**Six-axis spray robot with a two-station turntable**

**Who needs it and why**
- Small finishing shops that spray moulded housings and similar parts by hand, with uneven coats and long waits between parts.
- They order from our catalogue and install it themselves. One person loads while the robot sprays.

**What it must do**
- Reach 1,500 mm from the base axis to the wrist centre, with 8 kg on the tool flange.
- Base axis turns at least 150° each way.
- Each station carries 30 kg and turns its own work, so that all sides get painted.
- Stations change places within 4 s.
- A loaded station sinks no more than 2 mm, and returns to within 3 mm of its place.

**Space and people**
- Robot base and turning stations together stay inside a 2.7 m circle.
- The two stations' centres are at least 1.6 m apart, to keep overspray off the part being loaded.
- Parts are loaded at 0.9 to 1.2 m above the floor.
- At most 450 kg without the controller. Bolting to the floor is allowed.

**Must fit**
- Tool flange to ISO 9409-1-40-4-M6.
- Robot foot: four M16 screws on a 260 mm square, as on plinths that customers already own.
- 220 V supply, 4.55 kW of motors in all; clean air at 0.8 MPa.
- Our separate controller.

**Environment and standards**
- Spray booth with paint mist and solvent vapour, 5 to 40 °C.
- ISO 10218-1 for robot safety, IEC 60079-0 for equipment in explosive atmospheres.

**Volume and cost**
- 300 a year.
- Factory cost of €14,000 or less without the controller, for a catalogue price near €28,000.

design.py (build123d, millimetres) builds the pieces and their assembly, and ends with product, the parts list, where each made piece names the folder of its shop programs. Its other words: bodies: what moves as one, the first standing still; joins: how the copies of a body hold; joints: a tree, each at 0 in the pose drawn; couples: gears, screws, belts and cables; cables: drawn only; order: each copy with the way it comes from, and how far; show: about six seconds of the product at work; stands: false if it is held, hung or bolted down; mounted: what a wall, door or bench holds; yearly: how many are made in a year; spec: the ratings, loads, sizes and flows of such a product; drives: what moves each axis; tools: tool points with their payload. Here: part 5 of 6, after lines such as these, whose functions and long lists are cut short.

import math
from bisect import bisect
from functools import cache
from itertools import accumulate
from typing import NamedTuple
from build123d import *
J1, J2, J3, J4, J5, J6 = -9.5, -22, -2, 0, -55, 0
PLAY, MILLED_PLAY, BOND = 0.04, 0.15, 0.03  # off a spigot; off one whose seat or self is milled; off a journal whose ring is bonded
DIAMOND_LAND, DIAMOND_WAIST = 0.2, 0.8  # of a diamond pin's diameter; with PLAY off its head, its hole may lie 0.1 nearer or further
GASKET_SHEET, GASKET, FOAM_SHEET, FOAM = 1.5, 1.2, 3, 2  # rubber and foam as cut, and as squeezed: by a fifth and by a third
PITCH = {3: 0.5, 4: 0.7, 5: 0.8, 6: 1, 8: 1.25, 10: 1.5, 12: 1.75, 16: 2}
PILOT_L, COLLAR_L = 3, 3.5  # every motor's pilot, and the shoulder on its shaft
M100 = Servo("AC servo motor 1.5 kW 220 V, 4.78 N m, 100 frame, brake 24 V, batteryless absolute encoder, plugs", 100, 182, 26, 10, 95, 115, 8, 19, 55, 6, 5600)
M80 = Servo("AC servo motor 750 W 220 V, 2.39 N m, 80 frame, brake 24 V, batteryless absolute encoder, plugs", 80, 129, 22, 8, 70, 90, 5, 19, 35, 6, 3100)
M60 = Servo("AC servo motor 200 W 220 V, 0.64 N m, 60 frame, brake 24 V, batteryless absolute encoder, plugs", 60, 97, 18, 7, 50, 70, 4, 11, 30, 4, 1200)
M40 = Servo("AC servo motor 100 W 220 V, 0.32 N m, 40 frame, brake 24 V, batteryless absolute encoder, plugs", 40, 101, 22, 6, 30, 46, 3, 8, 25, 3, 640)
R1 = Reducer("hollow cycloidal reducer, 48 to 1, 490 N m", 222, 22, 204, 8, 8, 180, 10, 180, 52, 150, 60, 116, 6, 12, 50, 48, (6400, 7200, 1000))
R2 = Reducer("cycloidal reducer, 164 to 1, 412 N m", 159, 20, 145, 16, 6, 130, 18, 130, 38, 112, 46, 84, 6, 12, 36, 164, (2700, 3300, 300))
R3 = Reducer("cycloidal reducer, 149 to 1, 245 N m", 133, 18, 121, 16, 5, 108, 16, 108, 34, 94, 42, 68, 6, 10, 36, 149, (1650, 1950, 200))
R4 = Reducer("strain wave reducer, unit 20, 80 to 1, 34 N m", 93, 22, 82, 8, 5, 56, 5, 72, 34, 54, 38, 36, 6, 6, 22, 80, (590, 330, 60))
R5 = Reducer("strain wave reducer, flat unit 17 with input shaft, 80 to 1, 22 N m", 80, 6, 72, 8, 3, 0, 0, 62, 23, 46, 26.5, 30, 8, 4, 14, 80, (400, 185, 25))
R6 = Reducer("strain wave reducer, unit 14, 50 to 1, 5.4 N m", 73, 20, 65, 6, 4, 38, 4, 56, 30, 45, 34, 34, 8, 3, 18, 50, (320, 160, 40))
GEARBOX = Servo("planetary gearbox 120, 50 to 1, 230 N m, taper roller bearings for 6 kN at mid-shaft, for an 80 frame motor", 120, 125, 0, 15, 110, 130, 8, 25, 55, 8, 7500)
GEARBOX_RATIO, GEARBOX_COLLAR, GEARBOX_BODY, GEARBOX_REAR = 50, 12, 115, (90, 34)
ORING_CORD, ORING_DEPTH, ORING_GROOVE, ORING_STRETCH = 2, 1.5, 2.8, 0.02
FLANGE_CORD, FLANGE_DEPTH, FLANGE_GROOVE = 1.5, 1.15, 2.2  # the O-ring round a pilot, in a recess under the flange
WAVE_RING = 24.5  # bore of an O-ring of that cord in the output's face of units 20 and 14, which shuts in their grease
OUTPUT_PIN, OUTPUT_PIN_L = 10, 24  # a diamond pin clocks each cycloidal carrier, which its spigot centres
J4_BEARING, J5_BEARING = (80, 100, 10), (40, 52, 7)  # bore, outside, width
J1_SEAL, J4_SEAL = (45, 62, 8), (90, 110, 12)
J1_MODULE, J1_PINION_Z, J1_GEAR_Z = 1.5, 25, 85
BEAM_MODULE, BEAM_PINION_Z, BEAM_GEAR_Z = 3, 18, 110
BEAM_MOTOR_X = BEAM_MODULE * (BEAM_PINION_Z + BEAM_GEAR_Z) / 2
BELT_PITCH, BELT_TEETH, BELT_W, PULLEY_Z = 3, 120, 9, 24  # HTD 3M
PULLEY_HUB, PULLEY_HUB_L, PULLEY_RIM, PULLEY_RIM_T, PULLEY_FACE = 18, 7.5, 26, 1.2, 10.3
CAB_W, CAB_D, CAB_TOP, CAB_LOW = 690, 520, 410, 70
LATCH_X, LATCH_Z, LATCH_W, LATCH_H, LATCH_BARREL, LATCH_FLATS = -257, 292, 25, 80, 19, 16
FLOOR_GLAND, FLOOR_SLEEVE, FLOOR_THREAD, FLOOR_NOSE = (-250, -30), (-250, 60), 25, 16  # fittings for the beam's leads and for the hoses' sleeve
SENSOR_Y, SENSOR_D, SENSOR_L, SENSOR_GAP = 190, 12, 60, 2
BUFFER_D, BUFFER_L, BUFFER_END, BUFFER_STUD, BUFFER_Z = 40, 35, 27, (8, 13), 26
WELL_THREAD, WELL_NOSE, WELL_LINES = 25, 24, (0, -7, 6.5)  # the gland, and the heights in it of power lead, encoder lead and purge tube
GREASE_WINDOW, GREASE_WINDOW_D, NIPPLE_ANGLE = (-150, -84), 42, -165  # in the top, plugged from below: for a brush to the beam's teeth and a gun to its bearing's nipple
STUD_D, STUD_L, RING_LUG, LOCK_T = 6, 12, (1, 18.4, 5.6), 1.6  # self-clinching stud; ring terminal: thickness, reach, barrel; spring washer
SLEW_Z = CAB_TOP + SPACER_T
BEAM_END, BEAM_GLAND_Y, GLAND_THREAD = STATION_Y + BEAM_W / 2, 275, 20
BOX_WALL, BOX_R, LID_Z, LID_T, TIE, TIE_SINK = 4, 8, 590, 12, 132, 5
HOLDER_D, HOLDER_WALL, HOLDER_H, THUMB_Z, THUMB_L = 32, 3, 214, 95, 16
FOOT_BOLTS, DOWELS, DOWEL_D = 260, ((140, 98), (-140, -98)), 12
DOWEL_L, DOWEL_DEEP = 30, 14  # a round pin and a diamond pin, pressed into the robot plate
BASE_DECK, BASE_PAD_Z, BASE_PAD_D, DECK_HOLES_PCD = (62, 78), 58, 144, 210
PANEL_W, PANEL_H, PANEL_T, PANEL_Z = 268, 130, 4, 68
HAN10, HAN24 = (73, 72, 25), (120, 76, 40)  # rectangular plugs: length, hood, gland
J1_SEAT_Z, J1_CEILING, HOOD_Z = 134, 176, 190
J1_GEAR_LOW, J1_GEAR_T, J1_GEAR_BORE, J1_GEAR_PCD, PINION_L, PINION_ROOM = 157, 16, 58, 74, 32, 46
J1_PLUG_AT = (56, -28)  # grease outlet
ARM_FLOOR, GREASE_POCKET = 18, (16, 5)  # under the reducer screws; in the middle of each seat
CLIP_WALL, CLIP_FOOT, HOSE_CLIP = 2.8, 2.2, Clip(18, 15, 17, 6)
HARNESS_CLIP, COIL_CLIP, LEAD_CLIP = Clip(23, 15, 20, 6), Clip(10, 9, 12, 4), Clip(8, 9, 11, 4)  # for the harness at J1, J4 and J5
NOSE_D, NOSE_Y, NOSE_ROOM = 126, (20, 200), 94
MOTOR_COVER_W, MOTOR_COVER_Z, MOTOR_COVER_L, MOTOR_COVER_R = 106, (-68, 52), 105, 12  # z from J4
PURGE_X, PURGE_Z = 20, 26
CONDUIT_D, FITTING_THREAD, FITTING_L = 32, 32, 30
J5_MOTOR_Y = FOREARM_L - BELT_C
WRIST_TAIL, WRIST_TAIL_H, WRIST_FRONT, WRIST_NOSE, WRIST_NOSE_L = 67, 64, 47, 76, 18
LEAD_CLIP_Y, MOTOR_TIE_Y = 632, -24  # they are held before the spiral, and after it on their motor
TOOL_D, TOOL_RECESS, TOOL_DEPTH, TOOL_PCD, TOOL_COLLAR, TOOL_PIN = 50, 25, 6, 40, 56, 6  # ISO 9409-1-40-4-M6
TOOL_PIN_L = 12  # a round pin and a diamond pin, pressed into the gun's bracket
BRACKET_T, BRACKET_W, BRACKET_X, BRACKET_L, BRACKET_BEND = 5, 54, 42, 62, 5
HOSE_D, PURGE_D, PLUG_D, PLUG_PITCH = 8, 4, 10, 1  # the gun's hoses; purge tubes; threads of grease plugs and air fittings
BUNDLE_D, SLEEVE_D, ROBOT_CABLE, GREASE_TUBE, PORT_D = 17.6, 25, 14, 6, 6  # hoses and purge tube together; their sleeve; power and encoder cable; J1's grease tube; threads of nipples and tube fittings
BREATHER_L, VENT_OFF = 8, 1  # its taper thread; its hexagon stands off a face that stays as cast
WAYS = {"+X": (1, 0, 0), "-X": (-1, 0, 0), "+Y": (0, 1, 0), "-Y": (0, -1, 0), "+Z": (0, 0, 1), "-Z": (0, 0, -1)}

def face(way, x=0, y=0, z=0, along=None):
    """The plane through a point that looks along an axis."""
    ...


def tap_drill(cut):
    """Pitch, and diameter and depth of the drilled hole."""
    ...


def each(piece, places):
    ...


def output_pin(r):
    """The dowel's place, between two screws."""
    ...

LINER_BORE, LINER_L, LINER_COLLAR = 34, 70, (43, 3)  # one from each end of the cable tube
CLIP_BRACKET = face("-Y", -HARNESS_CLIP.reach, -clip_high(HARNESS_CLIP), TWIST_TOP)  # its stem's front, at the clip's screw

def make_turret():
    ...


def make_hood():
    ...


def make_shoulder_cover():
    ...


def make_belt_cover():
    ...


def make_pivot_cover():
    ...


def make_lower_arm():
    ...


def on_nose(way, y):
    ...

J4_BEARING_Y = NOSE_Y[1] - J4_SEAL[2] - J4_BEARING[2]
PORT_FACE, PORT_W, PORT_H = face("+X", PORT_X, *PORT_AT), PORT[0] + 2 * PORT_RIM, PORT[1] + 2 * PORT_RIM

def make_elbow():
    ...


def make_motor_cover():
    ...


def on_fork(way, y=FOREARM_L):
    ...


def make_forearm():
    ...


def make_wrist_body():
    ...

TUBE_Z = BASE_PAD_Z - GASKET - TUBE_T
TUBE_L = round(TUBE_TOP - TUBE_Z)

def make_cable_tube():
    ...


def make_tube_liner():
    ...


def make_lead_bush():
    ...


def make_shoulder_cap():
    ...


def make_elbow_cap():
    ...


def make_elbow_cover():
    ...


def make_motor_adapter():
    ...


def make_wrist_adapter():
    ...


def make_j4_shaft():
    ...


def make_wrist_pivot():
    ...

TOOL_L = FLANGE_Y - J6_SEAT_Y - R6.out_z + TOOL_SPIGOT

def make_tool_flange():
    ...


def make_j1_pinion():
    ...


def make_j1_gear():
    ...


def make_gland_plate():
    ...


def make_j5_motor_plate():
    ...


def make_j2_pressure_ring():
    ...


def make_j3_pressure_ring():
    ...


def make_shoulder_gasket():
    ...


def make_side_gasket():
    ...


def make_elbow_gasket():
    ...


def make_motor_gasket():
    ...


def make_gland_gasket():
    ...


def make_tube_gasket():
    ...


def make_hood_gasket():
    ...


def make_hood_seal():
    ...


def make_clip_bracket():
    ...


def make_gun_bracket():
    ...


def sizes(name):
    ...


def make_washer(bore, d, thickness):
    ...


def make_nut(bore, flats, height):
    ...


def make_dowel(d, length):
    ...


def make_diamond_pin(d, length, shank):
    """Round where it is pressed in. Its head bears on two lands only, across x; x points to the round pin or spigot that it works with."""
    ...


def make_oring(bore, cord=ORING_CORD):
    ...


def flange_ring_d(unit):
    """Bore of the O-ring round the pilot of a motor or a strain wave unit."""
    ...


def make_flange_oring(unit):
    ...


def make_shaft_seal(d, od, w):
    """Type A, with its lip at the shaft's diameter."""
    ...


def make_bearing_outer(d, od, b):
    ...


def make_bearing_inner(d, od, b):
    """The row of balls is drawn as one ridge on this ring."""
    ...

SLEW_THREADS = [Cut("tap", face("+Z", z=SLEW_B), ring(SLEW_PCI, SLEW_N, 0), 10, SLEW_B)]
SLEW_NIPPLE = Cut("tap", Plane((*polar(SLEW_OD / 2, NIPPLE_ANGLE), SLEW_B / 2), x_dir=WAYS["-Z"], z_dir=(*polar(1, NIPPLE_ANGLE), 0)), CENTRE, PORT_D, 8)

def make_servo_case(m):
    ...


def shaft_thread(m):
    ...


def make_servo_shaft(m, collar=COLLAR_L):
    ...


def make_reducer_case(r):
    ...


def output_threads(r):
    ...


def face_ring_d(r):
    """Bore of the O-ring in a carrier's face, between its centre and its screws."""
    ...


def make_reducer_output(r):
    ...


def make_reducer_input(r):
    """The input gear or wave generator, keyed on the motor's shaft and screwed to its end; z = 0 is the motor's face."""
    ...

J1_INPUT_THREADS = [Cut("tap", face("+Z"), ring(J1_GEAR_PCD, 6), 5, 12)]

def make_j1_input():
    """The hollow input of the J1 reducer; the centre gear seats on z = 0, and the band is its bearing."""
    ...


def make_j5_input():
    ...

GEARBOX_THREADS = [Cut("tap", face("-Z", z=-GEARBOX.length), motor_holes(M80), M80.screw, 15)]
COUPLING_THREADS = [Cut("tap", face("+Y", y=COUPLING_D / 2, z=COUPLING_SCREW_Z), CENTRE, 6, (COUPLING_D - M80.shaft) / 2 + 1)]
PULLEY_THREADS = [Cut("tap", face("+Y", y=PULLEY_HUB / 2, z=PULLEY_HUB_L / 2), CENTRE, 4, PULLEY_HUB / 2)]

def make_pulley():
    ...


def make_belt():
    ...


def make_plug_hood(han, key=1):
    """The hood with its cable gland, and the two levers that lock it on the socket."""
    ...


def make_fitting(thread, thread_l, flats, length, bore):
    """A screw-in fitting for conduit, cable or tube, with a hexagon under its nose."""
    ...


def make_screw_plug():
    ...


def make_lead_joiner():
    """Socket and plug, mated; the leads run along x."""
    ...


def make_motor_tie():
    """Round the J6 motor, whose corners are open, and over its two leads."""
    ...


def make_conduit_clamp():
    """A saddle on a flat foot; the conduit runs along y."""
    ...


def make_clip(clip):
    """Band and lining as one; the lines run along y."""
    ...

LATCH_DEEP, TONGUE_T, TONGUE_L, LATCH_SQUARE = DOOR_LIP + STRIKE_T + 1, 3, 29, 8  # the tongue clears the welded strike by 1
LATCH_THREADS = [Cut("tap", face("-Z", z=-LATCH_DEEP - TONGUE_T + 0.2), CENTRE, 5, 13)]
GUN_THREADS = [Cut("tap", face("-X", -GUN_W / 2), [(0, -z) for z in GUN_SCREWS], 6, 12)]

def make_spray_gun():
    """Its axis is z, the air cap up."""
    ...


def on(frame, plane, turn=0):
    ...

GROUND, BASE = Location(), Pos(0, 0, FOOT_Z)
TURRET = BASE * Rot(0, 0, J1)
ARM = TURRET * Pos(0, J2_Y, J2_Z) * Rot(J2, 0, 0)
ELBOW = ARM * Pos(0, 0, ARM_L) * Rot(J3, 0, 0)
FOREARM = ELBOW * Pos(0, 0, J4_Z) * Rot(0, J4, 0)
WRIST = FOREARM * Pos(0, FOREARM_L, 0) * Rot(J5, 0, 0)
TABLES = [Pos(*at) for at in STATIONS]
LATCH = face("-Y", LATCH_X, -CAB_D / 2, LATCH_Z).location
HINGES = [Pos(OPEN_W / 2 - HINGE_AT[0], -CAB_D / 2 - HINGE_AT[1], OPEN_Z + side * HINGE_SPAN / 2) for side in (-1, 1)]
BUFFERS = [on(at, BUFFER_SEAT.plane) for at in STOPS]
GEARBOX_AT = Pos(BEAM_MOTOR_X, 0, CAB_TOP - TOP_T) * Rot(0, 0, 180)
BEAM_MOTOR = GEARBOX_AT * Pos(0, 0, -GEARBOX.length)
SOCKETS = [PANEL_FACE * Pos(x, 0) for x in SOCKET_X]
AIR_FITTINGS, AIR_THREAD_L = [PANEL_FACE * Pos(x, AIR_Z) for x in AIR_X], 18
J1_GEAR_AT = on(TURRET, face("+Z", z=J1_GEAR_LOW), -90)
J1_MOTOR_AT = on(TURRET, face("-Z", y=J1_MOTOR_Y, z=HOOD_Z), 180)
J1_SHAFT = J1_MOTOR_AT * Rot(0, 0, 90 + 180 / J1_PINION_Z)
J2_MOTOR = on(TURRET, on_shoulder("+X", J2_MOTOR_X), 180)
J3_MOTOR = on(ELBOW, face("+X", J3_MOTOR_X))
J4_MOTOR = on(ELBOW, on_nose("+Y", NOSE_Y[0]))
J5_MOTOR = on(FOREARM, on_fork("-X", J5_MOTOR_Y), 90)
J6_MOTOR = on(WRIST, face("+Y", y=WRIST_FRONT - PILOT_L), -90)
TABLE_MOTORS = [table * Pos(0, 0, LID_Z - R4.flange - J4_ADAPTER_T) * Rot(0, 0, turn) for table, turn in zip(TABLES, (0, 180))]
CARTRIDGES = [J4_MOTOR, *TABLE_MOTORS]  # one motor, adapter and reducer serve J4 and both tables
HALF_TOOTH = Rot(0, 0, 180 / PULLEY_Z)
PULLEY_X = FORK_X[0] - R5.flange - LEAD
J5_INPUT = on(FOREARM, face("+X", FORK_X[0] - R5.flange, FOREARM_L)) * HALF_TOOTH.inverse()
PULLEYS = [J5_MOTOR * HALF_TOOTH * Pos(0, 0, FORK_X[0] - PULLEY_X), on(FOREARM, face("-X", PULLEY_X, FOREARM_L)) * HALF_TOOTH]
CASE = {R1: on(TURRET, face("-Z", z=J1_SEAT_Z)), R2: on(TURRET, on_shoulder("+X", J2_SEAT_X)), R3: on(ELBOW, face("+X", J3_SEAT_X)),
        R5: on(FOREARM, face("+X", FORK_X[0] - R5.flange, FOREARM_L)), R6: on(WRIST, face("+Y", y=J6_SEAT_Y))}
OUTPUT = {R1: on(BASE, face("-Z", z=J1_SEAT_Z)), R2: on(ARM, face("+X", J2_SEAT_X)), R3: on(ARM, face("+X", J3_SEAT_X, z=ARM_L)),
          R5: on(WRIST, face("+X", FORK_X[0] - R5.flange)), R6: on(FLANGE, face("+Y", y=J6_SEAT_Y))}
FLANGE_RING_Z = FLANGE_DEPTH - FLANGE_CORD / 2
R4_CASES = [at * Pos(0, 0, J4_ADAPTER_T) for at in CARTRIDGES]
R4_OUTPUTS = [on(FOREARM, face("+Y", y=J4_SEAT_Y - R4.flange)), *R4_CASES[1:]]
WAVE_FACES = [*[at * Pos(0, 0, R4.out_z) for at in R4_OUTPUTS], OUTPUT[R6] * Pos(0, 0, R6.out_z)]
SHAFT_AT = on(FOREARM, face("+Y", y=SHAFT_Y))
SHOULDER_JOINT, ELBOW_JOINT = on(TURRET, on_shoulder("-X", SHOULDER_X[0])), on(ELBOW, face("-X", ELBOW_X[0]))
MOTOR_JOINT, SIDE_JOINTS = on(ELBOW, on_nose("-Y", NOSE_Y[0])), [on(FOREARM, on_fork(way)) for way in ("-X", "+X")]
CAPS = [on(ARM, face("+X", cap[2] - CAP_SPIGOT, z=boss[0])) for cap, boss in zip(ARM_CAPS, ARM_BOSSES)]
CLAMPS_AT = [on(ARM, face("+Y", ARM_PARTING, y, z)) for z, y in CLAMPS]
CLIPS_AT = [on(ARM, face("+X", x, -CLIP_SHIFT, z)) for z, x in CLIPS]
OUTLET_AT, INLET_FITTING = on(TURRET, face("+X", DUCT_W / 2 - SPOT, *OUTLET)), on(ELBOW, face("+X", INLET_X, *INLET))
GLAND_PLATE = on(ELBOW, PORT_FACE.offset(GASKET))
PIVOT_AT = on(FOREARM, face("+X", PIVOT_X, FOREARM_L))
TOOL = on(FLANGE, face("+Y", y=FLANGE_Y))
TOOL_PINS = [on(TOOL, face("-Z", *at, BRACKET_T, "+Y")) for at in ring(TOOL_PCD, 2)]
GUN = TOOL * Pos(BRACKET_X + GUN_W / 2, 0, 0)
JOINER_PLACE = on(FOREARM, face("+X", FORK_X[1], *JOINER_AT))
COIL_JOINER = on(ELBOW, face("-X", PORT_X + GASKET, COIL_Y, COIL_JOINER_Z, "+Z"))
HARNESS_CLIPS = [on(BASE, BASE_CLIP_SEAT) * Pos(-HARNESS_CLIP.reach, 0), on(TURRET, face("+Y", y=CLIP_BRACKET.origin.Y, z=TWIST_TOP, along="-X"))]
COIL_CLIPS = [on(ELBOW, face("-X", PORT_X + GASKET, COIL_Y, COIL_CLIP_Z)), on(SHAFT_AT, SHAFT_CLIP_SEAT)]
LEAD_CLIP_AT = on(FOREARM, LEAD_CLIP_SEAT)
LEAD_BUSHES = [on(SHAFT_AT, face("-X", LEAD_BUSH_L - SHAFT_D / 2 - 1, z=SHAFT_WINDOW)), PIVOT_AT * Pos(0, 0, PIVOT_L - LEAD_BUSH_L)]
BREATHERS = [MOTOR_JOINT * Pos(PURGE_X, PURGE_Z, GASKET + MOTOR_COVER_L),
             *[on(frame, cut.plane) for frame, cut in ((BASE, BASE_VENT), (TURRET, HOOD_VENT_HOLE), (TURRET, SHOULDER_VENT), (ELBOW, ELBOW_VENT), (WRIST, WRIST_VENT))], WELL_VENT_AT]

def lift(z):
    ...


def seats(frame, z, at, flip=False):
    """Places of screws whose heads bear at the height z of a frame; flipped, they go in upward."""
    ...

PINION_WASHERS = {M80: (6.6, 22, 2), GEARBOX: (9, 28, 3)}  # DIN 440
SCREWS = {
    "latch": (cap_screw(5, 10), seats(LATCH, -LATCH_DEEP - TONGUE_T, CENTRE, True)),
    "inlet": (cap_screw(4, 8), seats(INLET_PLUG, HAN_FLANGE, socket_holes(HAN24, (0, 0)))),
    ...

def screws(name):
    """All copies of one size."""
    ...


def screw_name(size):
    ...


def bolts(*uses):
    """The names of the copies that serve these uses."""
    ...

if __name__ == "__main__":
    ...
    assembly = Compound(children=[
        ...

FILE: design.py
        SOCKETS[1] * make_plug_hood(HAN10, -1),  # Encoder plug-1
        *each(make_fitting(PLUG_D, AIR_THREAD_L, 14, 20, PURGE_D + 0.2), AIR_FITTINGS),  # Air fitting
        *each(make_nut(PLUG_D, 14, 4), [at * lift(-PANEL_T - 4) for at in AIR_FITTINGS]),  # Air fitting nut
        on(BASE, face("-Z", z=BASE_PAD_Z)) * make_tube_gasket(),  # Tube gasket-1
        BASE * lift(TUBE_Z) * make_cable_tube(),  # Cable tube-1
        *each(make_tube_liner(), [on(BASE, face("-Z", z=TUBE_Z + LINER_L)), BASE * lift(TUBE_Z + TUBE_L - LINER_L)]),  # Tube liner
        *each(make_clip(HARNESS_CLIP), HARNESS_CLIPS),  # Harness clip
        on(TURRET, CLIP_BRACKET) * make_clip_bracket(),  # Clip bracket-1
        TURRET * make_turret(),  # Turret-1
        on(TURRET, face("-Z", z=J1_CEILING + J1_SEAL[2])) * make_shaft_seal(*J1_SEAL),  # J1 seal-1
        CASE[R1] * make_reducer_case(R1),  # J1 reducer case-1
        OUTPUT[R1] * make_reducer_output(R1),  # J1 reducer carrier-1
        J1_GEAR_AT * make_j1_input(),  # J1 reducer input-1
        J1_GEAR_AT * make_j1_gear(),  # J1 centre gear-1
        J1_SHAFT * lift(COLLAR_L) * make_j1_pinion(),  # J1 pinion-1
        J1_SHAFT * lift(COLLAR_L + PINION_L) * make_washer(*PINION_WASHERS[M80]),  # Washer M6-1
        *each(make_servo_case(M80), [J1_MOTOR_AT, J3_MOTOR, BEAM_MOTOR]),  # Motor 750 W
        *each(make_servo_shaft(M80), [J1_SHAFT, J3_MOTOR, BEAM_MOTOR]),  # Motor 750 W shaft
        TURRET * make_hood(),  # Hood-1
        on(TURRET, face("-Y")) * make_hood_gasket(),  # Hood gasket-1
        TURRET * lift(HOOD_Z) * make_hood_seal(),  # Hood seal-1
        J2_MOTOR * make_servo_case(M100),  # Motor 1500 W-1
        J2_MOTOR * make_servo_shaft(M100),  # Motor 1500 W shaft-1
        CASE[R2] * make_reducer_case(R2),  # J2 reducer case-1
        OUTPUT[R2] * make_reducer_output(R2),  # J2 reducer carrier-1
        J2_MOTOR * make_reducer_input(R2),  # J2 reducer input-1
        SHOULDER_JOINT * make_shoulder_gasket(),  # Shoulder gasket-1
        SHOULDER_JOINT * lift(GASKET) * make_shoulder_cover(),  # Shoulder cover-1
        *each(make_fitting(FITTING_THREAD, 12, 41, FITTING_L, 27), [OUTLET_AT, INLET_FITTING]),  # Conduit fitting
        ARM * make_lower_arm(),  # Lower arm-1
        OUTPUT[R2] * lift(R2.out_z + ARM_FLOOR) * make_j2_pressure_ring(),  # J2 pressure ring-1
        OUTPUT[R3] * lift(R3.out_z + ARM_FLOOR) * make_j3_pressure_ring(),  # J3 pressure ring-1
        *each(make_diamond_pin(OUTPUT_PIN, OUTPUT_PIN_L, OUTPUT_PIN_L / 2), [at for r in (R1, R2, R3) for at in seats(OUTPUT[r], r.out_z - OUTPUT_PIN_L / 2, output_pin(r))]),  # Output dowel
        CAPS[0] * make_shoulder_cap(),  # Shoulder cap-1
        CAPS[1] * make_elbow_cap(),  # Elbow cap-1
        *each(make_conduit_clamp(), CLAMPS_AT),  # Conduit clamp
        *each(make_clip(HOSE_CLIP), CLIPS_AT),  # Hose clip
        *each(make_screw_plug(), [TURRET * Pos(*J1_PLUG_AT, HOOD_Z), *[OUTPUT[r] * lift(r.out_z + ARM_FLOOR) for r in (R2, R3)], MOTOR_JOINT * Pos(-PURGE_X, PURGE_Z, GASKET + MOTOR_COVER_L)]),  # Screw plug
        ELBOW * make_elbow(),  # Elbow housing-1
        CASE[R3] * make_reducer_case(R3),  # J3 reducer case-1
        OUTPUT[R3] * make_reducer_output(R3),  # J3 reducer carrier-1
        J3_MOTOR * make_reducer_input(R3),  # J3 reducer input-1
        CASE[R1] * lift(-R1.pilot_l / 2) * make_oring(R1.pilot - 2 * ORING_DEPTH),  # J1 case O-ring-1
        CASE[R2] * lift(-R2.pilot_l / 2) * make_oring(R2.pilot - 2 * ORING_DEPTH),  # J2 case O-ring-1
        CASE[R3] * lift(-R3.pilot_l / 2) * make_oring(R3.pilot - 2 * ORING_DEPTH),  # J3 case O-ring-1
        OUTPUT[R1] * lift(R1.out_z - ORING_DEPTH + ORING_CORD / 2) * make_oring(face_ring_d(R1)),  # J1 carrier O-ring-1
        OUTPUT[R2] * lift(R2.out_z - ORING_DEPTH + ORING_CORD / 2) * make_oring(face_ring_d(R2)),  # J2 carrier O-ring-1
        OUTPUT[R3] * lift(R3.out_z - ORING_DEPTH + ORING_CORD / 2) * make_oring(face_ring_d(R3)),  # J3 carrier O-ring-1
        J2_MOTOR * lift(FLANGE_RING_Z) * make_flange_oring(M100),  # Motor 1500 W O-ring-1
        *each(make_flange_oring(M80), [at * lift(FLANGE_RING_Z) for at in (J1_MOTOR_AT, J3_MOTOR)]),  # Motor 750 W O-ring
        *each(make_flange_oring(M60), [at * lift(FLANGE_RING_Z) for at in CARTRIDGES]),  # Motor 200 W O-ring
        J6_MOTOR * lift(FLANGE_RING_Z) * make_flange_oring(M40),  # Motor 100 W O-ring-1
        *each(make_flange_oring(R4), [at * lift(-FLANGE_RING_Z) for at in R4_CASES]),  # Reducer 20 O-ring
        CASE[R6] * lift(-FLANGE_RING_Z) * make_flange_oring(R6),  # J6 reducer O-ring-1
        *each(make_oring(WAVE_RING, FLANGE_CORD), [at * lift(-FLANGE_RING_Z) for at in WAVE_FACES]),  # Output O-ring
        ELBOW_JOINT * make_elbow_gasket(),  # Elbow gasket-1
        ELBOW_JOINT * lift(GASKET) * make_elbow_cover(),  # Elbow cover-1
        *each(make_servo_case(M60), CARTRIDGES),  # Motor 200 W
        *each(make_servo_shaft(M60), CARTRIDGES),  # Motor 200 W shaft
        *each(make_motor_adapter(), CARTRIDGES),  # Motor adapter
        *each(make_reducer_case(R4), R4_CASES),  # Reducer 20 case
        *each(make_reducer_output(R4), R4_OUTPUTS),  # Reducer 20 output
        *each(make_reducer_input(R4), CARTRIDGES),  # Reducer 20 wave generator
        MOTOR_JOINT * make_motor_gasket(),  # Motor cover gasket-1
        MOTOR_JOINT * lift(GASKET) * make_motor_cover(),  # Motor cover-1
        *each(make_fitting(PLUG_D, BREATHER_L, 14, 12, 4), BREATHERS),  # Breather
        on(ELBOW, PORT_FACE) * make_gland_gasket(),  # Gland gasket-1
        GLAND_PLATE * make_gland_plate(),  # Gland plate-1
        COIL_JOINER * make_lead_joiner(),  # Harness connector-1
        *each(make_clip(COIL_CLIP), COIL_CLIPS),  # Coil clip
        SHAFT_AT * make_j4_shaft(),  # J4 shaft-1
        *each(make_lead_bush(), LEAD_BUSHES),  # Lead bush
        on(ELBOW, on_nose("+Y", J4_BEARING_Y)) * make_bearing_outer(*J4_BEARING),  # J4 bearing outer ring-1
        on(ELBOW, on_nose("+Y", J4_BEARING_Y)) * make_bearing_inner(*J4_BEARING),  # J4 bearing inner ring-1

        on(ELBOW, on_nose("-Y", NOSE_Y[1])) * make_shaft_seal(*J4_SEAL),  # J4 seal-1
        FOREARM * make_forearm(),  # Forearm-1
        *each(make_servo_case(M40), [J5_MOTOR, J6_MOTOR]),  # Motor 100 W
        *each(make_servo_shaft(M40), [J5_MOTOR * HALF_TOOTH, J6_MOTOR]),  # Motor 100 W shaft
        on(FOREARM, on_fork("-X", J5_MOTOR_Y)) * make_j5_motor_plate(),  # J5 motor plate-1
        *each(make_pulley(), PULLEYS),  # Pulley
        on(FOREARM, face("-X", PULLEY_X - PULLEY_HUB_L - PULLEY_RIM_T - (PULLEY_FACE - BELT_W) / 2, J5_MOTOR_Y)) * make_belt(),  # Belt-1
        CASE[R5] * make_reducer_case(R5),  # J5 reducer case-1
        OUTPUT[R5] * make_reducer_output(R5),  # J5 reducer output-1
        J5_INPUT * make_j5_input(),  # J5 reducer input-1
        PIVOT_AT * make_wrist_pivot(),  # Wrist pivot-1
        PIVOT_AT * make_bearing_inner(*J5_BEARING),  # J5 bearing inner ring-1
        PIVOT_AT * make_bearing_outer(*J5_BEARING),  # J5 bearing outer ring-1
        JOINER_PLACE * make_lead_joiner(),  # Lead connector-1
        LEAD_CLIP_AT * make_clip(LEAD_CLIP),  # Lead clip-1
        on(WRIST, face("+Y", y=MOTOR_TIE_Y)) * make_motor_tie(),  # Motor tie-1
        *each(make_side_gasket(), SIDE_JOINTS),  # Side gasket
        SIDE_JOINTS[0] * lift(GASKET) * make_belt_cover(),  # Belt cover-1
        SIDE_JOINTS[1] * lift(GASKET) * make_pivot_cover(),  # Pivot cover-1
        WRIST * make_wrist_body(),  # Wrist body-1
        on(WRIST, face("+Y", y=WRIST_FRONT - PILOT_L)) * make_wrist_adapter(),  # Wrist adapter-1
        CASE[R6] * make_reducer_case(R6),  # J6 reducer case-1
        OUTPUT[R6] * make_reducer_output(R6),  # J6 reducer output-1
        J6_MOTOR * make_reducer_input(R6),  # J6 reducer wave generator-1
        TOOL * lift(-TOOL_L) * make_tool_flange(),  # Tool flange-1
        TOOL_PINS[0] * make_dowel(TOOL_PIN, TOOL_PIN_L),  # Tool dowel-1
        TOOL_PINS[1] * make_diamond_pin(TOOL_PIN, TOOL_PIN_L, BRACKET_T),  # Tool diamond pin-1
        TOOL * make_gun_bracket(),  # Gun bracket-1
        GUN * make_spray_gun(),  # Spray gun-1
        *screws("ISO4762 M3x10"),  # Cap screw M3x10
        *screws("ISO4762 M3x12"),  # Cap screw M3x12
        *screws("ISO4762 M4x8"),  # Cap screw M4x8
        *screws("ISO4762 M4x10"),  # Cap screw M4x10
        *screws("ISO4762 M4x12"),  # Cap screw M4x12
        *screws("ISO4762 M4x16"),  # Cap screw M4x16
        *screws("ISO4762 M4x20"),  # Cap screw M4x20
        *screws("ISO4762 M4x40"),  # Cap screw M4x40
        *screws("ISO4762 M5x10"),  # Cap screw M5x10
        *screws("ISO4762 M5x12"),  # Cap screw M5x12
        *screws("ISO4762 M5x16"),  # Cap screw M5x16
        *screws("ISO4762 M5x20"),  # Cap screw M5x20
        *screws("ISO4762 M5x25"),  # Cap screw M5x25
        *screws("ISO4762 M5x30"),  # Cap screw M5x30
        *screws("ISO4762 M5x45"),  # Cap screw M5x45
        *screws("ISO4762 M5x50"),  # Cap screw M5x50
        *screws("ISO4762 M6x10"),  # Cap screw M6x10
        *screws("ISO4762 M6x16"),  # Cap screw M6x16
        *screws("ISO4762 M6x25"),  # Cap screw M6x25
        *screws("ISO4762 M6x30"),  # Cap screw M6x30
        *screws("ISO4762 M6x40"),  # Cap screw M6x40
        *screws("ISO4762 M6x60"),  # Cap screw M6x60
        *screws("ISO4762 M6x80"),  # Cap screw M6x80
        *screws("ISO4762 M8x20"),  # Cap screw M8x20
        *screws("ISO4762 M8x25"),  # Cap screw M8x25
        *screws("ISO4762 M8x30"),  # Cap screw M8x30
        *screws("ISO4762 M8x35"),  # Cap screw M8x35
        *screws("ISO4762 M8x130"),  # Cap screw M8x130
        *screws("ISO4762 M10x25"),  # Cap screw M10x25
        *screws("ISO4762 M10x35"),  # Cap screw M10x35
        *screws("ISO4762 M10x40"),  # Cap screw M10x40
        *screws("ISO4762 M12x20"),  # Cap screw M12x20
        *screws("ISO4762 M12x35"),  # Cap screw M12x35
        *screws("ISO4762 M12x40"),  # Cap screw M12x40
        *screws("ISO4762 M16x45"),  # Cap screw M16x45
        *screws("ISO10642 M6x20"),  # Countersunk screw M6x20
        *screws("ISO4017 M8x16"),  # Hexagon bolt M8x16
        *screws("ISO4026 M4x5"),  # Set screw M4x5
        *screws("ISO4026 M6x8"),  # Set screw M6x8
    ])


# ================================================================ the product
def xyz(v):
    return [round(c, 4) for c in Vector(v)]


def point(frame, x=0, y=0, z=0):
    return xyz((frame * Pos(x, y, z)).position)


def heading(frame, way="+Z"):
    return xyz((frame * Pos(*WAYS.get(way, way))).position - frame.position)


def copies(name, *numbers):
    """Copies by number, or the first of each of several names."""
    return [f"{name}-{k}" for k in numbers] if numbers else [f"{one}-1" for one in name.split(", ")]


# ---------------------------------------------------------------- pieces
S235, STAINLESS, ALUMINIUM, A356, RUBBER = "mild steel S235", "stainless steel 304", "aluminium 6061-T6", "aluminium A356", "rubber FKM"
BLUE, BLACK, PALE, GREY, DARK = "#2636c4 paint", "#17171a paint", "#cfd0c8 paint", "#4b4b48 paint", "#1c2048 paint"
MADE = {  # lower arm, elbow housing, forearm and wrist body are aged to T6 before they are milled
    (S235, BLACK): "Shoe, Leg, Long rail, Short rail, Cabinet top, Cabinet floor, Left panel, Right panel, Back panel, Door strike, Door, Gear guard, Stop post, "
                   "Motor well, Well frame, Well cover",
    ("structural steel S355", PALE): "Beam deck",
    (S235, PALE): "Hub skirt, Sensor flag, Hub ring, Beam channel, Drive box, Robot plate, Column, Cable hanger, Hose tray, Channel end, Beam striker",
    (ALUMINIUM, PALE): "Box lid",
    (S235, GREY): "Table, Fixture plate, Post, Work holder, Screw boss, Cradle",
    (S235, "blackened steel"): "Bearing spacer, J5 motor plate, Clip bracket",
    ("steel C45", "blackened steel"): "Beam gear, Cable tube, J4 shaft, Wrist pivot, Tool flange, J2 pressure ring, J3 pressure ring",
    ("case-hardening steel 16MnCr5", "steel"): "Beam pinion, J1 pinion, J1 centre gear",
    ("cast iron", BLUE): "Base",
    ("ductile iron", BLUE): "Turret",
    (A356, BLUE): "Hood, Shoulder cover, Lower arm, Elbow housing, Forearm, Belt cover, Pivot cover, Wrist body",
    (A356, DARK): "Motor cover",
    (ALUMINIUM, BLUE): "Shoulder cap, Elbow cap, Elbow cover, Gland plate",
    (ALUMINIUM, "aluminium"): "Table hub, Motor adapter, Wrist adapter",
    (STAINLESS, "stainless steel"): "Connector panel, Gun bracket",
    (RUBBER, "black rubber"): "Panel gasket, Tube gasket, Hood gasket, Shoulder gasket, Elbow gasket, Motor cover gasket, Side gasket, Gland gasket",
    ("foam", "black rubber"): "Hood seal, Well seal",
    ("PA6", "black plastic"): "Window bush, Tube liner, Lead bush",
    (S235, "zinc steel"): "J1 stop pin",
}


def tapped_in(cuts):
    return [{"male": False, "d": cut.d, "pitch": tap_drill(cut)[0], "from": point(cut.plane.location, *p), "to": point(cut.plane.location, *p, -cut.depth)} for cut in cuts for p in cut.at]


def thread(d, pitch, start, end, male=True):
    return [{"male": male, "d": d, "pitch": pitch, "from": [0, 0, start], "to": [0, 0, end]}]


def bought(name, material, finish, grams, threads=()):
    return {"bought": name, "material": material, "finish": finish, "grams": grams, **({"threads": threads} if threads else {})}


def servo(name, m):
    return {name: bought(m.name, "aluminium", "black paint", round(0.94 * m.grams)), f"{name} shaft": bought(m.name, "steel", "steel", round(0.06 * m.grams), tapped_in(shaft_thread(m)))}


def reducer(names, r, input_threads=()):
    return {name: bought(r.name, "steel", "steel", grams, tapped_in(cuts)) for name, grams, cuts in zip(names, r.grams, ((), output_threads(r), input_threads))}


def oring(bore, cord=ORING_CORD):
    return {"bought": f"ORING {bore:g}x{cord}", "material": RUBBER}


def diamond_pin(d, length, shank, grams):
    return bought(f"diamond locating pin, hardened and ground, shank {d} m6 x {shank:g}, head {d - PLAY:g} x {length - shank:g} with lands of {DIAMOND_LAND * d:g}", "steel", "steel", grams)


def case_oring(r):
    """Sold smaller than its groove, and drawn as it lies there."""
    root = r.pilot - 2 * ORING_DEPTH
    return bought(f"O-ring {math.ceil(root * (1 - ORING_STRETCH))} x {ORING_CORD}, FKM, stretched on {root:g}", RUBBER, "black rubber", round(root / 55, 1))


SLEW_NAME = "crossed roller bearing with bolt holes, sealed, 160 x 295 x 35"
PIECES = {
    **{name: {"folder": name.lower().replace(" ", "_"), "material": material, "finish": finish} for (material, finish), names in MADE.items() for name in names.split(", ")},
    **{screw_name(size): {"bought": size} for size, _ in SCREWS.values()},
    **servo("Motor 1500 W", M100), **servo("Motor 750 W", M80), **servo("Motor 200 W", M60), **servo("Motor 100 W", M40),
    **reducer(("J1 reducer case", "J1 reducer carrier", "J1 reducer input"), R1, J1_INPUT_THREADS),
    **reducer(("J2 reducer case", "J2 reducer carrier", "J2 reducer input"), R2),
    **reducer(("J3 reducer case", "J3 reducer carrier", "J3 reducer input"), R3),
    **reducer(("Reducer 20 case", "Reducer 20 output", "Reducer 20 wave generator"), R4),
    **reducer(("J5 reducer case", "J5 reducer output", "J5 reducer input"), R5),
    **reducer(("J6 reducer case", "J6 reducer output", "J6 reducer wave generator"), R6),
    "Gearbox case": bought(GEARBOX.name, "steel", "blackened steel", GEARBOX.grams - 950, tapped_in(GEARBOX_THREADS)),
    "Gearbox output": bought(GEARBOX.name, "steel", "steel", 580, tapped_in(shaft_thread(GEARBOX))),
    "Gearbox input": bought(GEARBOX.name, "steel", "steel", 370, tapped_in(COUPLING_THREADS)),
    "Beam bearing outer ring": bought(SLEW_NAME, "bearing steel", "steel", 6700, tapped_in([SLEW_NIPPLE])),
    "Beam bearing inner ring": bought(SLEW_NAME, "bearing steel", "steel", 4700, tapped_in(SLEW_THREADS)),
    **{f"J4 bearing {side} ring": bought("thin section ball bearing 61816-2RS, 80 x 100 x 10", "bearing steel", "steel", 75) for side in ("outer", "inner")},
    **{f"J5 bearing {side} ring": bought("thin section ball bearing 61808-2RS, 40 x 52 x 7", "bearing steel", "steel", 17) for side in ("outer", "inner")},
    "J1 seal": bought("shaft seal DIN 3760 A 45 x 62 x 8, FKM", RUBBER, "black rubber", 20),
    "J4 seal": bought("shaft seal DIN 3760 A 90 x 110 x 12, FKM", RUBBER, "black rubber", 55),
    **{f"J{k} case O-ring": case_oring(r) for k, r in enumerate((R1, R2, R3), 1)},
    **{f"J{k} carrier O-ring": oring(face_ring_d(r)) for k, r in enumerate((R1, R2, R3), 1)},
    **{f"{name} O-ring": oring(flange_ring_d(unit), FLANGE_CORD)
       for name, unit in {"Motor 1500 W": M100, "Motor 750 W": M80, "Motor 200 W": M60, "Motor 100 W": M40, "Reducer 20": R4, "J6 reducer": R6}.items()},
    "Output O-ring": oring(WAVE_RING, FLANGE_CORD),
    "Pulley": bought("timing pulley HTD 3M, 24 teeth, for 9 wide, bore 8 with keyway", "aluminium", "aluminium", 18, tapped_in(PULLEY_THREADS)),
    "Belt": bought("timing belt HTD 360-3M-9", "rubber CR", "black rubber", 9),
    "Washer M8": bought("washer DIN 440, 9 x 28 x 3", "steel", "zinc steel", 13),
    "Washer M6": bought("washer DIN 440, 6.6 x 22 x 2", "steel", "zinc steel", 5),
    "Nut M8": {"bought": "ISO4032 M8"},
    "Nut M6": {"bought": "ISO4032 M6"},
    "Clinch nut": {"bought": "CLINCH M4"},
    "Earth stud": {"bought": f"STUD M{STUD_D}x{STUD_L}"},
    "Earth terminal": bought("crimp ring terminal M6, bare, 4-6 mm2", "copper, tinned", "tin", 1.9),
    "Spring washer": bought("spring lock washer M6, DIN 127 B, 6.1 x 11.8 x 1.6", "spring steel", "zinc steel", 0.8),
    "Foot dowel": {"bought": f"ISO2338 {DOWEL_D}x{DOWEL_L}"},
    "Foot diamond pin": diamond_pin(DOWEL_D, DOWEL_L, DOWEL_DEEP, 21),
    "Tool dowel": {"bought": f"ISO2338 {TOOL_PIN}x{TOOL_PIN_L}"},
    "Tool diamond pin": diamond_pin(TOOL_PIN, TOOL_PIN_L, BRACKET_T, 2),
    "Output dowel": diamond_pin(OUTPUT_PIN, OUTPUT_PIN_L, OUTPUT_PIN_L / 2, 12),
    "Thumb screw": bought(f"knurled thumb screw DIN 464 M6 x {THUMB_L}", "steel", "blackened steel", 27, thread(6, 1, 0, -THUMB_L)),
    "Screw plug": bought("screw plug DIN 908 M10 x 1, with captive seal", "steel", "zinc steel", 7, thread(PLUG_D, PLUG_PITCH, 0, -8)),
    "Taper plug": bought("taper screw plug DIN906 M10x1, steel, hexagon socket 5", S235, "blackened steel", 3.9, thread(PLUG_D, PLUG_PITCH, 0, -8)),
    "Window plug": bought(f"push-in rubber blanking plug for a hole of {GREASE_WINDOW_D}", "rubber NBR", "black rubber", 9),
    "Grease nipple": bought("grease nipple M6, DIN 71412 C, 90 degrees", "steel", "zinc steel", 8.3, thread(PORT_D, 1, 0, -5.5)),
    "Grease fitting": bought(f"push-in fitting M6, {GREASE_TUBE} mm tube, straight, 10 bar", "brass", "nickel", 11, thread(PORT_D, 1, 0, -5)),
    "Purge fitting": bought(f"push-in fitting M6, {PURGE_D} mm tube, straight, 10 bar", "brass", "nickel", 8, thread(PORT_D, 1, 0, -5)),
    "Pressure switch": bought("low pressure switch M10 x 1, opens under 1 mbar, two contacts 24 V, sealed, with lead", "PA6", "black plastic", 55, thread(PLUG_D, PLUG_PITCH, 0, -8)),
    "Lead connector": bought("keyed plug and socket, 14 poles, 250 V 5 A, with latch and screw ears", "PA6", "black plastic", 14),
    "Harness connector": bought("keyed plug and socket, 24 poles, 250 V 5 A, with latch and screw ears", "PA6", "black plastic", 18),
    **{f"{name} tie": {**bought("nylon cable tie, 4.8 wide, 220 N, drawn closed and cut off", "PA6", "white plastic", 1.45), "flexible": True} for name in ("Cable", "Hose", "Bundle", "Conduit", "Motor")},
    "J1 stop sleeve": bought("rubber buffer sleeve 22 x 17.5 x 34, 90 Shore A", "rubber NBR", "black rubber", 6),
    "Beam buffer": bought("elastomer profile damper 40 x 35 with screw M8, stroke 16, 82 J a stroke, 130 J in an emergency stop", "TPU", "black plastic", 32,
                          thread(BUFFER_STUD[0], PITCH[BUFFER_STUD[0]], 0, -BUFFER_STUD[1])),
    **{f"Hinge {half} half": bought("weld-on bullet hinge 12 x 60", "steel", BLACK, 25) for half in ("pin", "door")},
    "Latch body": bought("quarter-turn cabinet lock with plate, barrel 19", "zinc", "chrome", 70, thread(LATCH_BARREL, 1, 0, 1 - LATCH_DEEP)),
    "Latch plug": bought("quarter-turn cabinet lock with plate, barrel 19", "zinc", "chrome", 22, tapped_in(LATCH_THREADS)),
    "Latch nut": bought("lock nut M19 x 1", "steel", "zinc steel", 4, thread(LATCH_BARREL, 1, 0, 4, False)),
    "Latch tongue": bought("tongue for a cabinet lock, square 8", "steel", "zinc steel", 11),
    "Inlet socket": bought("rectangular panel connector 24B, modular insert with two air contacts, 250 V, contacts to 40 A, IP65", "aluminium", "#8d8f8c paint", 290),
    "Inlet plug": bought("rectangular plug 24B, keyed, with hood, two levers and gland M40, IP65", "aluminium", "#8d8f8c paint", 430),
    "Base socket": bought("rectangular panel connector 10B, modular power insert coded right, 250 V, contacts to 40 A, IP65", "aluminium", "#8d8f8c paint", 150),
    "Base plug": bought("rectangular plug 10B, modular power insert coded right, with hood, two levers and gland M25, IP65", "aluminium", "#8d8f8c paint", 240),
    "Encoder socket": bought("rectangular panel connector 10B, signal insert of 42 poles coded left, IP65", "aluminium", "#8d8f8c paint", 150),
    "Encoder plug": bought("rectangular plug 10B, signal insert of 42 poles coded left, with hood, two levers and gland M25, IP65", "aluminium", "#8d8f8c paint", 240),
    "Well gland": bought("cable gland M25 x 1.5 with a slit insert for lines of 7, 5 and 4, IP66", "PA6", "black plastic", 16, thread(WELL_THREAD, 1.5, 0, -8)),
    "Floor fitting": bought("conduit fitting M25 x 1.5, IP66", "PA6", "black plastic", 14, thread(FLOOR_THREAD, 1.5, 0, -10)),
    "Floor fitting nut": bought("lock nut M25 x 1.5", "brass", "nickel", 12, thread(FLOOR_THREAD, 1.5, 0, 5, False)),
    "Conduit fitting": bought("conduit fitting M32 x 1.5, IP66", "PA6", "black plastic", 28, thread(FITTING_THREAD, 1.5, 0, -12)),
    "Beam gland": bought("swivelling elbow M20 x 1.5 for conduit 16, IP66", "PA6", "black plastic", 18, thread(GLAND_THREAD, 1.5, 0, -9)),
    "Air fitting": bought("self-closing push-in bulkhead union M10 x 1 for tube 4, with captive seal, 1 MPa", "brass", "nickel", 22, thread(PLUG_D, PLUG_PITCH, 0, -AIR_THREAD_L)),
    "Air fitting nut": bought("lock nut M10 x 1", "brass", "nickel", 3, thread(PLUG_D, PLUG_PITCH, 0, 4, False)),
    "Breather": bought("breather with taper thread M10 x 1 and sintered filter, 8 L/min at 2 mbar", "brass", "nickel", 12, thread(PLUG_D, PLUG_PITCH, 0, -BREATHER_L)),
    "Conduit clamp": bought("saddle clamp for conduit 32", "PA6", "black plastic", 24),
    **{f"{name} clip": bought(f"loop clamp for a bundle of {clip.bore}, steel band of {clip.wide} with rubber lining, one screw M{clip.screw}", "steel", "black rubber", grams)
       for name, clip, grams in (("Hose", HOSE_CLIP, 15), ("Harness", HARNESS_CLIP, 18), ("Coil", COIL_CLIP, 5), ("Lead", LEAD_CLIP, 4))},
    "Beam sensor": bought("inductive proximity switch M12 x 1, 24 V, PNP, range 4", "brass", "nickel", 35, thread(SENSOR_D, 1, 0, -SENSOR_L)),
    "Sensor nut": bought("lock nut M12 x 1", "brass", "nickel", 4, thread(SENSOR_D, 1, 0, 4, False)),
    "Spray gun": bought("automatic air spray gun, nozzle 1.2, 0.8 MPa, with three push-in fittings", "aluminium", "#55565a paint", 480, tapped_in(GUN_THREADS)),
    "Raw workpiece": {**bought("moulded ABS housing, to be sprayed", "ABS", "#e6e6da plastic", 290), "prop": True},
    "Painted workpiece": {**bought("moulded ABS housing, sprayed", "ABS", "#62625c paint", 290), "prop": True},
}
WORKPIECES = copies("Raw workpiece, Painted workpiece")
STATION_NAMES = ("near table", "far table")
EARTH_PARTS = ("Earth stud", "Earth terminal", "Spring washer", "Nut M6")

BODIES = {
    "frame": copies("Cabinet top"),
    "door": copies("Door, Latch body, Latch nut") + copies("Hinge door half", 1, 2) + [f"{name}-3" for name in EARTH_PARTS],
    "latch": copies("Latch plug, Latch tongue") + bolts("latch"),
    "beam rotor": ["Motor 750 W shaft-3", "Gearbox input-1", *bolts("beam coupling")],
    "beam pinion": copies("Gearbox output, Beam pinion, Washer M8") + bolts("beam pinion"),
    "beam": [*copies("Beam deck, Hub skirt, Beam striker, Sensor flag, Beam gear, Beam bearing outer ring, Grease nipple"), *bolts("beam gear", "hub ring", "beam earth"),
             *copies("Earth terminal", 4, 5), *copies("Spring washer", 4, 5),
             *[one for name in ("Hub ring", "Beam channel", "Channel end", "Beam gland", "Drive box", "Box lid") for one in copies(name, 1, 2)],
             *[one for name in ("Motor 200 W", "Motor 200 W O-ring", "Motor adapter", "Reducer 20 O-ring", "Reducer 20 case") for one in copies(name, 2, 3)],
             *bolts(*[f"{use} {k}" for use in ("table motor", "table drive", "tie") for k in (1, 2)])],
    **{table: [*[f"{name}-{k}" for name in ("Table", "Table hub", "Fixture plate", "Nut M8", "Post", "Work holder", "Screw boss", "Cradle", "Thumb screw")], f"Reducer 20 output-{k + 1}", f"Output O-ring-{k + 1}", WORKPIECES[k - 1],
               *bolts(f"table hub {k}", f"table {k}", f"fixture {k}", f"fixture stud {k}")] for k, table in enumerate(STATION_NAMES, 1)},
    **{f"{table} rotor": [f"Motor 200 W shaft-{k + 1}", f"Reducer 20 wave generator-{k + 1}", *bolts(f"table input {k}")] for k, table in enumerate(STATION_NAMES, 1)},
    "turret": copies("Turret, J1 seal, J1 reducer case, J1 case O-ring, Motor 750 W, Hood, Hood gasket, Hood seal, Motor 1500 W, J2 reducer case, J2 case O-ring, Shoulder gasket, Shoulder cover, Conduit fitting, Screw plug")
    + copies("Motor 750 W O-ring, Motor 1500 W O-ring, Taper plug, Purge fitting, Conduit tie, Clip bracket") + ["Bundle tie-2", "Harness clip-2", *copies("Breather", 3, 4)]
    + bolts("J1 case", "J1 motor", "hood top", "hood low", "J2 case", "J2 motor", "shoulder cover", "turret clip", "clip bracket"),
    "J1 gear": copies("J1 reducer input, J1 centre gear") + bolts("J1 gear"),
    "J1 rotor": copies("Motor 750 W shaft, J1 pinion, Washer M6") + bolts("J1 pinion"),
    "J2 rotor": copies("Motor 1500 W shaft, J2 reducer input") + bolts("J2 input"),
    "lower arm": copies("Lower arm, J2 reducer carrier, J3 reducer carrier, J2 carrier O-ring, J3 carrier O-ring, Shoulder cap, Elbow cap") + copies("Conduit clamp", 1, 2) + copies("Screw plug", 2, 3)
    + copies("J2 pressure ring, J3 pressure ring") + copies("Output dowel", 2, 3) + copies("Hose clip", 1, 2) + bolts("J2 output", "J3 output", "caps", "clamps", "clips"),
    "elbow": copies("Elbow housing, J3 reducer case, J3 case O-ring, Elbow gasket, Elbow cover, Motor 200 W, Motor adapter, Reducer 20 case, Motor cover gasket, Motor cover, J4 bearing outer ring, J4 seal")
    + ["Motor 750 W-2", "Motor 750 W O-ring-2", "Motor 200 W O-ring-1", "Reducer 20 O-ring-1", "Breather-1", "Screw plug-4", "Taper plug-2", "Conduit fitting-2", "Conduit tie-2", "Bundle tie-4", "Breather-5"]
    + copies("Gland gasket, Gland plate, Harness connector, Coil clip") + bolts("J3 case", "J3 motor", "elbow cover", "J4 motor", "J4 drive", "motor cover", "plate clip", "coil joiner", "gland plate"),
    "J3 rotor": ["Motor 750 W shaft-2", "J3 reducer input-1", *bolts("J3 input")],
    "J4 rotor": copies("Motor 200 W shaft, Reducer 20 wave generator") + bolts("J4 input"),
    "forearm": copies("Forearm, J4 shaft, Reducer 20 output, Output O-ring, J4 bearing inner ring, Motor 100 W, J5 motor plate, Belt, J5 reducer case, Wrist pivot, J5 bearing inner ring") + copies("Side gasket", 1, 2)
    + copies("Belt cover, Pivot cover, Lead connector, Lead clip") + ["Coil clip-2", *copies("Lead bush", 1, 2)]
    + bolts("J4 output", "forearm", "J5 case", "J5 motor", "J5 plate", "pivot", "joiner", "belt cover", "pivot cover", "shaft clip", "lead clip"),
    "J5 rotor": copies("Motor 100 W shaft, Pulley") + bolts("motor pulley"),
    "J5 input": ["J5 reducer input-1", "Pulley-2", *bolts("J5 pulley")],
    "wrist": copies("Wrist body, J5 reducer output, J5 bearing outer ring, Wrist adapter, J6 reducer case, Motor 100 W O-ring, J6 reducer O-ring, Motor tie") + ["Motor 100 W-2", "Breather-6"]
    + bolts("J5 output", "J6 motor", "J6 case"),
    "J6 rotor": ["Motor 100 W shaft-2", "J6 reducer wave generator-1", *bolts("J6 input")],
    "flange": copies("Tool flange, J6 reducer output, Gun bracket, Spray gun, Tool dowel, Tool diamond pin") + ["Output O-ring-4", "Bundle tie-3"] + bolts("J6 output", "bracket", "gun"),
}


def joined(how, piece, *others):
    return [[piece, other, how] for other in others]


JOINS = [
    *[join for k in range(4) for join in joined("weld", f"Leg-{k + 1}", f"Shoe-{k + 1}", "Cabinet top-1", *copies("Long rail", 1 + k % 2, 3 + k % 2), *copies("Short rail", 1 + k // 2, 3 + k // 2))],
    *joined("weld", "Cabinet top-1", "Gear guard-1", *copies("Stop post", 1, 2), *copies("Long rail", 3, 4, 5, 6), *copies("Short rail", 3, 4)),
    *[join for k in (3, 4) for join in joined("weld", f"Short rail-{k}", *copies("Long rail", 5, 6))],
    *joined("weld", "Cabinet floor-1", *copies("Long rail", 1, 2), *copies("Short rail", 1, 2)),
    *joined("weld", "Left panel-1", *copies("Leg", 1, 2), *copies("Short rail", 1, 3)),
    *joined("weld", "Right panel-1", *copies("Leg", 3, 4), *copies("Short rail", 2, 4)),
    *joined("weld", "Back panel-1", *copies("Leg", 2, 4), *copies("Long rail", 2, 4)),
    *joined("weld", "Motor well-1", "Well frame-1", "Cabinet floor-1", "Cabinet top-1"),  # these seams and those of the stop posts and the beam run all round
    *joined("weld", "Well frame-1", "Cabinet floor-1", "Cabinet top-1"),
    *joined("weld", "Leg-1", "Door strike-1"),
    *joined("weld", "Leg-3", *copies("Hinge pin half", 1, 2)),
    *joined("weld", "Door-1", *copies("Hinge door half", 1, 2)),
    *joined("weld", "Beam deck-1", "Hub skirt-1", "Beam striker-1", *copies("Hub ring", 1, 2), *copies("Channel end", 1, 2)),
    *[join for k in (1, 2) for join in joined("weld", f"Beam channel-{k}", "Beam deck-1", "Hub skirt-1", f"Channel end-{k}")],
    *joined("weld", "Beam striker-1", "Sensor flag-1"),
    *[join for k in (1, 2) for join in ([f"Post-{k}", f"Fixture plate-{k}", "weld"], *joined("weld", f"Work holder-{k}", f"Cradle-{k}", f"Screw boss-{k}"), [WORKPIECES[k - 1], f"Cradle-{k}", "rests"])],
    *joined("snap", "Inlet plug-1", "Inlet socket-1"),  # two levers swing over the socket's pegs and lock past centre
    *[[f"{name} plug-1", f"{name} socket-1", "snap"] for name in ("Base", "Encoder")],  # levers likewise
    *joined("weld", "Robot plate-1", "Cable hanger-1", "Hose tray-1"),
    *joined("tie", "Cable hanger-1", *copies("Cable tie", 1, 2)),
    *joined("tie", "Hose tray-1", "Hose tie-1"),
    *joined("tie", "Motor 100 W-2", "Motor tie-1"),
    *[[f"J{k} reducer carrier-1", f"Output dowel-{k}", "press"] for k in (1, 2, 3)],
    *joined("press", "Cabinet top-1", "Window plug-1"),
    *joined("press", "Robot plate-1", *copies("Foot dowel, Foot diamond pin")),  # each diamond pin is pressed in with its lands across the line to its round pin or spigot
    *joined("press", "Gun bracket-1", *copies("Tool dowel, Tool diamond pin")),
    *joined("press", "Left panel-1", *copies("Clinch nut", 1, 2, 3, 4)),
    *joined("press", "Cabinet floor-1", *copies("Earth stud", 1, 2)),
    *joined("press", "Door-1", "Earth stud-3"),
    *joined("glue", "Base-1", "J1 stop pin-1"),  # it stands on its hole's floor, in retaining compound that a puller breaks
    *joined("press", "J1 stop sleeve-1", "J1 stop pin-1"),
    *joined("glue", "Column-1", *copies("Window bush", 1, 2)),
    *joined("glue", "Cable tube-1", *copies("Tube liner", 1, 2)),
    *[[name, f"Lead bush-{k}", "glue"] for k, name in enumerate(copies("J4 shaft, Wrist pivot"), 1)],
    *joined("press", "Turret-1", "J1 seal-1"),
    *joined("press", "Elbow housing-1", "J4 seal-1", "J4 bearing outer ring-1"),
    *joined("glue", "J4 shaft-1", "J4 bearing inner ring-1"),  # retaining compound of medium strength, which sets after the screws are tight, and which a puller breaks
    *joined("press", "Wrist body-1", "J5 bearing outer ring-1"),
    *joined("glue", "Wrist pivot-1", "J5 bearing inner ring-1"),
]


# ---------------------------------------------------------------- motion
def hinge(name, base, moves, frame, way="+Z", travel=None, pose=0, **more):
    return {"name": name, "type": "hinge", "on": base, "moves": moves, "at": point(frame), "axis": heading(frame, way), **({"range": [v - pose for v in travel]} if travel else {}), **more}


def rotor(name, base, frame, way="+Z"):
    return hinge(name, base, name, frame, way)


def geared_unit(follows, drive, ratio, *between):
    return {"follows": follows, "drive": drive, "ratio": ratio, "between": list(between), "unit": True}


def drive(joint, motor, k, rated, peak, speed):
    return {"joint": joint, "by": [f"{motor}-{k}", f"{motor} shaft-{k}"], "rated": rated, "peak": peak, "speed": speed, "brake": True}


# J1 to J6 have the arm's own ranges. In this cell the controller also keeps the arm out of zones round tables, beam and cabinet,
# and turns the beam only with the arm drawn back. A range can't say so
JOINTS = [
    hinge("J1", "frame", "turret", BASE * lift(J1_SEAT_Z), "+Z", (-172, 172), J1),
    hinge("J2", "turret", "lower arm", ARM, "+X", (-168, 90), J2),
    hinge("J3", "lower arm", "elbow", ELBOW, "+X", (-82, 180), J3),
    hinge("J4", "elbow", "forearm", FOREARM, "+Y", (-180, 180), J4),
    hinge("J5", "forearm", "wrist", WRIST, "+X", (-135, 135), J5),
    hinge("J6", "wrist", "flange", TOOL, "+Z", (-360, 360), J6),
    hinge("beam", "frame", "beam", lift(SLEW_Z), "+Z", (-180, 0)),
    *[hinge(table, "beam", table, at * lift(LID_Z)) for table, at in zip(STATION_NAMES, TABLES)],
    rotor("J1 gear", "turret", J1_GEAR_AT), rotor("J1 rotor", "turret", J1_MOTOR_AT, "-Z"), rotor("J2 rotor", "turret", J2_MOTOR),
    rotor("J3 rotor", "elbow", J3_MOTOR), rotor("J4 rotor", "elbow", J4_MOTOR),
    rotor("J5 input", "forearm", J5_INPUT), rotor("J5 rotor", "forearm", J5_MOTOR, "-Z"), rotor("J6 rotor", "wrist", J6_MOTOR),
    rotor("beam pinion", "frame", GEARBOX_AT), rotor("beam rotor", "frame", BEAM_MOTOR),
    *[rotor(f"{table} rotor", "beam", at) for table, at in zip(STATION_NAMES, TABLE_MOTORS)],
    hinge("door", "frame", "door", HINGES[0], "+Z", (0, 180), after={"latch": 90}),
    hinge("latch", "door", "latch", LATCH, "+Z", (0, 90)),
]

COUPLES = [
    geared_unit("J1 gear", "J1", -R1.ratio, "J1 reducer input-1", "J1 reducer carrier-1"),
    {"follows": "J1 rotor", "drive": "J1 gear", "ratio": -J1_GEAR_Z / J1_PINION_Z, "between": ["J1 pinion-1", "J1 centre gear-1"]},
    geared_unit("J2 rotor", "J2", R2.ratio, "J2 reducer input-1", "J2 reducer carrier-1"),
    geared_unit("J3 rotor", "J3", -R3.ratio, "J3 reducer input-1", "J3 reducer carrier-1"),
    geared_unit("J4 rotor", "J4", -R4.ratio, "Reducer 20 wave generator-1", "Reducer 20 output-1"),
    geared_unit("J5 input", "J5", -R5.ratio, "J5 reducer input-1", "J5 reducer output-1"),
    {"follows": "J5 rotor", "drive": "J5 input", "between": ["Pulley-1", "Pulley-2"], "belt": "Belt-1"},
    geared_unit("J6 rotor", "J6", -R6.ratio, "J6 reducer wave generator-1", "J6 reducer output-1"),
    {"follows": "beam pinion", "drive": "beam", "ratio": -BEAM_GEAR_Z / BEAM_PINION_Z, "between": ["Beam pinion-1", "Beam gear-1"]},
    geared_unit("beam rotor", "beam pinion", GEARBOX_RATIO, "Gearbox input-1", "Gearbox output-1"),
    *[geared_unit(f"{table} rotor", table, -R4.ratio, f"Reducer 20 wave generator-{k}", f"Reducer 20 output-{k}") for k, table in enumerate(STATION_NAMES, 2)],
]
DRIVES = [  # each the lesser of what motor and gearing give and what the gearing bears; the drivers limit the current to it
    drive("J1", "Motor 750 W", 1, 310, 930, 110), drive("J2", "Motor 1500 W", 1, 410, 1030, 110), drive("J3", "Motor 750 W", 2, 245, 610, 121),
    drive("J4", "Motor 200 W", 1, 34, 74, 225), drive("J5", "Motor 100 W", 1, 17, 43, 225), drive("J6", "Motor 100 W", 2, 5.4, 18, 360),
    drive("beam", "Motor 750 W", 3, 300, 550, 59), *[drive(table, "Motor 200 W", k, 34, 74, 225) for k, table in enumerate(STATION_NAMES, 2)],
]


# ---------------------------------------------------------------- order of assembly
def put(names, frame=GROUND, way="+Z", travel=60):
    return {"put": copies(names) if isinstance(names, str) and names[0] != "@" else [names] if isinstance(names, str) else names, "from": heading(frame, way), "travel": travel}


def first(names):
    return {"put": copies(names) if isinstance(names, str) else names}


def screw_in(*uses):
    return [put(bolts(use), SCREWS[use][1][0], "+Z", sizes(SCREWS[use][0])[1] + 5) for use in uses]


def screw_round(use, *ways, out=0):
    """Screws that come from the side before they go in; each takes the way that leads it away from the others."""
    size, places = SCREWS[use]
    middle = sum((place.position for place in places), Vector()) / len(places)
    along = xyz(Vector(heading(places[0])) * (out or sizes(size)[1] + 5))
    taken = [max(ways, key=lambda way: Vector(way).dot(place.position - middle)) for place in places]
    return [{"put": [name for name, its in zip(bolts(use), taken) if its == way], "path": [along, xyz(Vector(way) * CAB_D)]} for way in ways]


def group(name, *steps):
    return {"group": name, "steps": list(steps)}


def breather(k):
    return put([f"Breather-{k}"], BREATHERS[k - 1], travel=BREATHER_L + 4)


def motor_in(name, k, frame, travel):
    return put([f"{name}-{k}", f"{name} shaft-{k}"], frame, "-Z", travel)


def cartridge(k, use):
    """Motor, adapter and reducer of J4 or of a table."""
    at = CARTRIDGES[k - 1]
    return [first([f"Reducer 20 {part}-{k}" for part in ("case", "output", "wave generator")]), *[put([f"{name}-{k}"], at, "-Z", 20) for name in ("Reducer 20 O-ring", "Motor adapter", "Motor 200 W O-ring")],
            motor_in("Motor 200 W", k, at, 40), *screw_in(use.format("motor"), use.format("input")), put([f"Output O-ring-{k}"], at, travel=20)]


def station(k):
    return [group(f"table drive {k}", *cartridge(k + 1, f"table {{}} {k}"), put([f"Box lid-{k}"]), *screw_in(f"table drive {k}")),
            put([f"Drive box-{k}"]), put(f"@table drive {k}", travel=150), *screw_in(f"tie {k}"),  # box and lid are set down on flange sealant, which is no piece
            put([f"Table hub-{k}"]), *screw_in(f"table hub {k}"), put([f"Table-{k}"]), *screw_in(f"table {k}"),
            group(f"fixture {k}", first([f"Fixture plate-{k}"]), put([f"Post-{k}"])), put(f"@fixture {k}"), *screw_in(f"fixture {k}"),
            group(f"stud {k}", first(bolts(f"fixture stud {k}")), put([f"Nut M8-{k}"], way="-Z", travel=20)), put(f"@stud {k}", travel=20),
            group(f"holder {k}", first([f"Work holder-{k}"]), put([f"Cradle-{k}"]), put([f"Screw boss-{k}"], way="+X", travel=10)), put(f"@holder {k}", travel=HOLDER_H + 10), put([f"Thumb screw-{k}"], way="+X", travel=THUMB_L + 5)]


ORDER = [
    first(copies("Shoe", 1, 2, 3, 4)), put(copies("Leg", 1, 2, 3, 4)), put(copies("Long rail", 1, 2), travel=CAB_TOP), put(copies("Short rail", 1, 2), travel=CAB_TOP),
    group("floor", first("Cabinet floor"), put(copies("Earth stud", 1, 2), way="-Z", travel=20)), put("@floor", travel=CAB_TOP),
    group("well", first("Motor well"), put("Well frame", way="-Y")), put("@well", travel=CAB_TOP),
    group("left panel", first("Left panel"), put(copies("Clinch nut", 1, 2, 3, 4), way="+X", travel=10)), put("@left panel", travel=CAB_TOP),
    put("Right panel, Back panel", travel=CAB_TOP), put("Door strike", way="+X"), put(copies("Hinge pin half", 1, 2), way="-Y"),
    put(copies("Long rail", 3, 4)), put(copies("Short rail", 3, 4)), put(copies("Long rail", 5, 6)), put("Cabinet top"), put(copies("Stop post", 1, 2)), put("Gear guard"),
    *[put([f"Beam buffer-{k}"], at, travel=BUFFER_STUD[1] + 3) for k, at in enumerate(BUFFERS, 1)],
    *[{"put": copies(name, 1, 2), "path": [[0, 0, 20], [0, -CAB_D, 0]]} for name in EARTH_PARTS[1:]],
    group("gearbox", first("Gearbox case, Gearbox output, Gearbox input"), put("Beam pinion"), put("Washer M8"), *screw_in("beam pinion")),
    {"put": ["@gearbox"], "path": [[0, 0, -135], [0, -CAB_D, 0]]},
    *[{"put": [name], "path": [[0, 0, -30], [out, 0, 0], [0, 0, -110], [-out, 0, 0], [0, -CAB_D, 0]]}
      for name, out in zip(bolts("gearbox"), [math.copysign(15, at.position.X - BEAM_MOTOR_X) for at in SCREWS["gearbox"][1]])],
    {"put": ["Motor 750 W-3", "Motor 750 W shaft-3"], "path": [[0, 0, -36], [0, -CAB_D, 0]]}, *screw_round("beam motor", WAYS["-Y"], out=M80.length + 20), put(bolts("beam coupling"), way="-Y", travel=CAB_D),
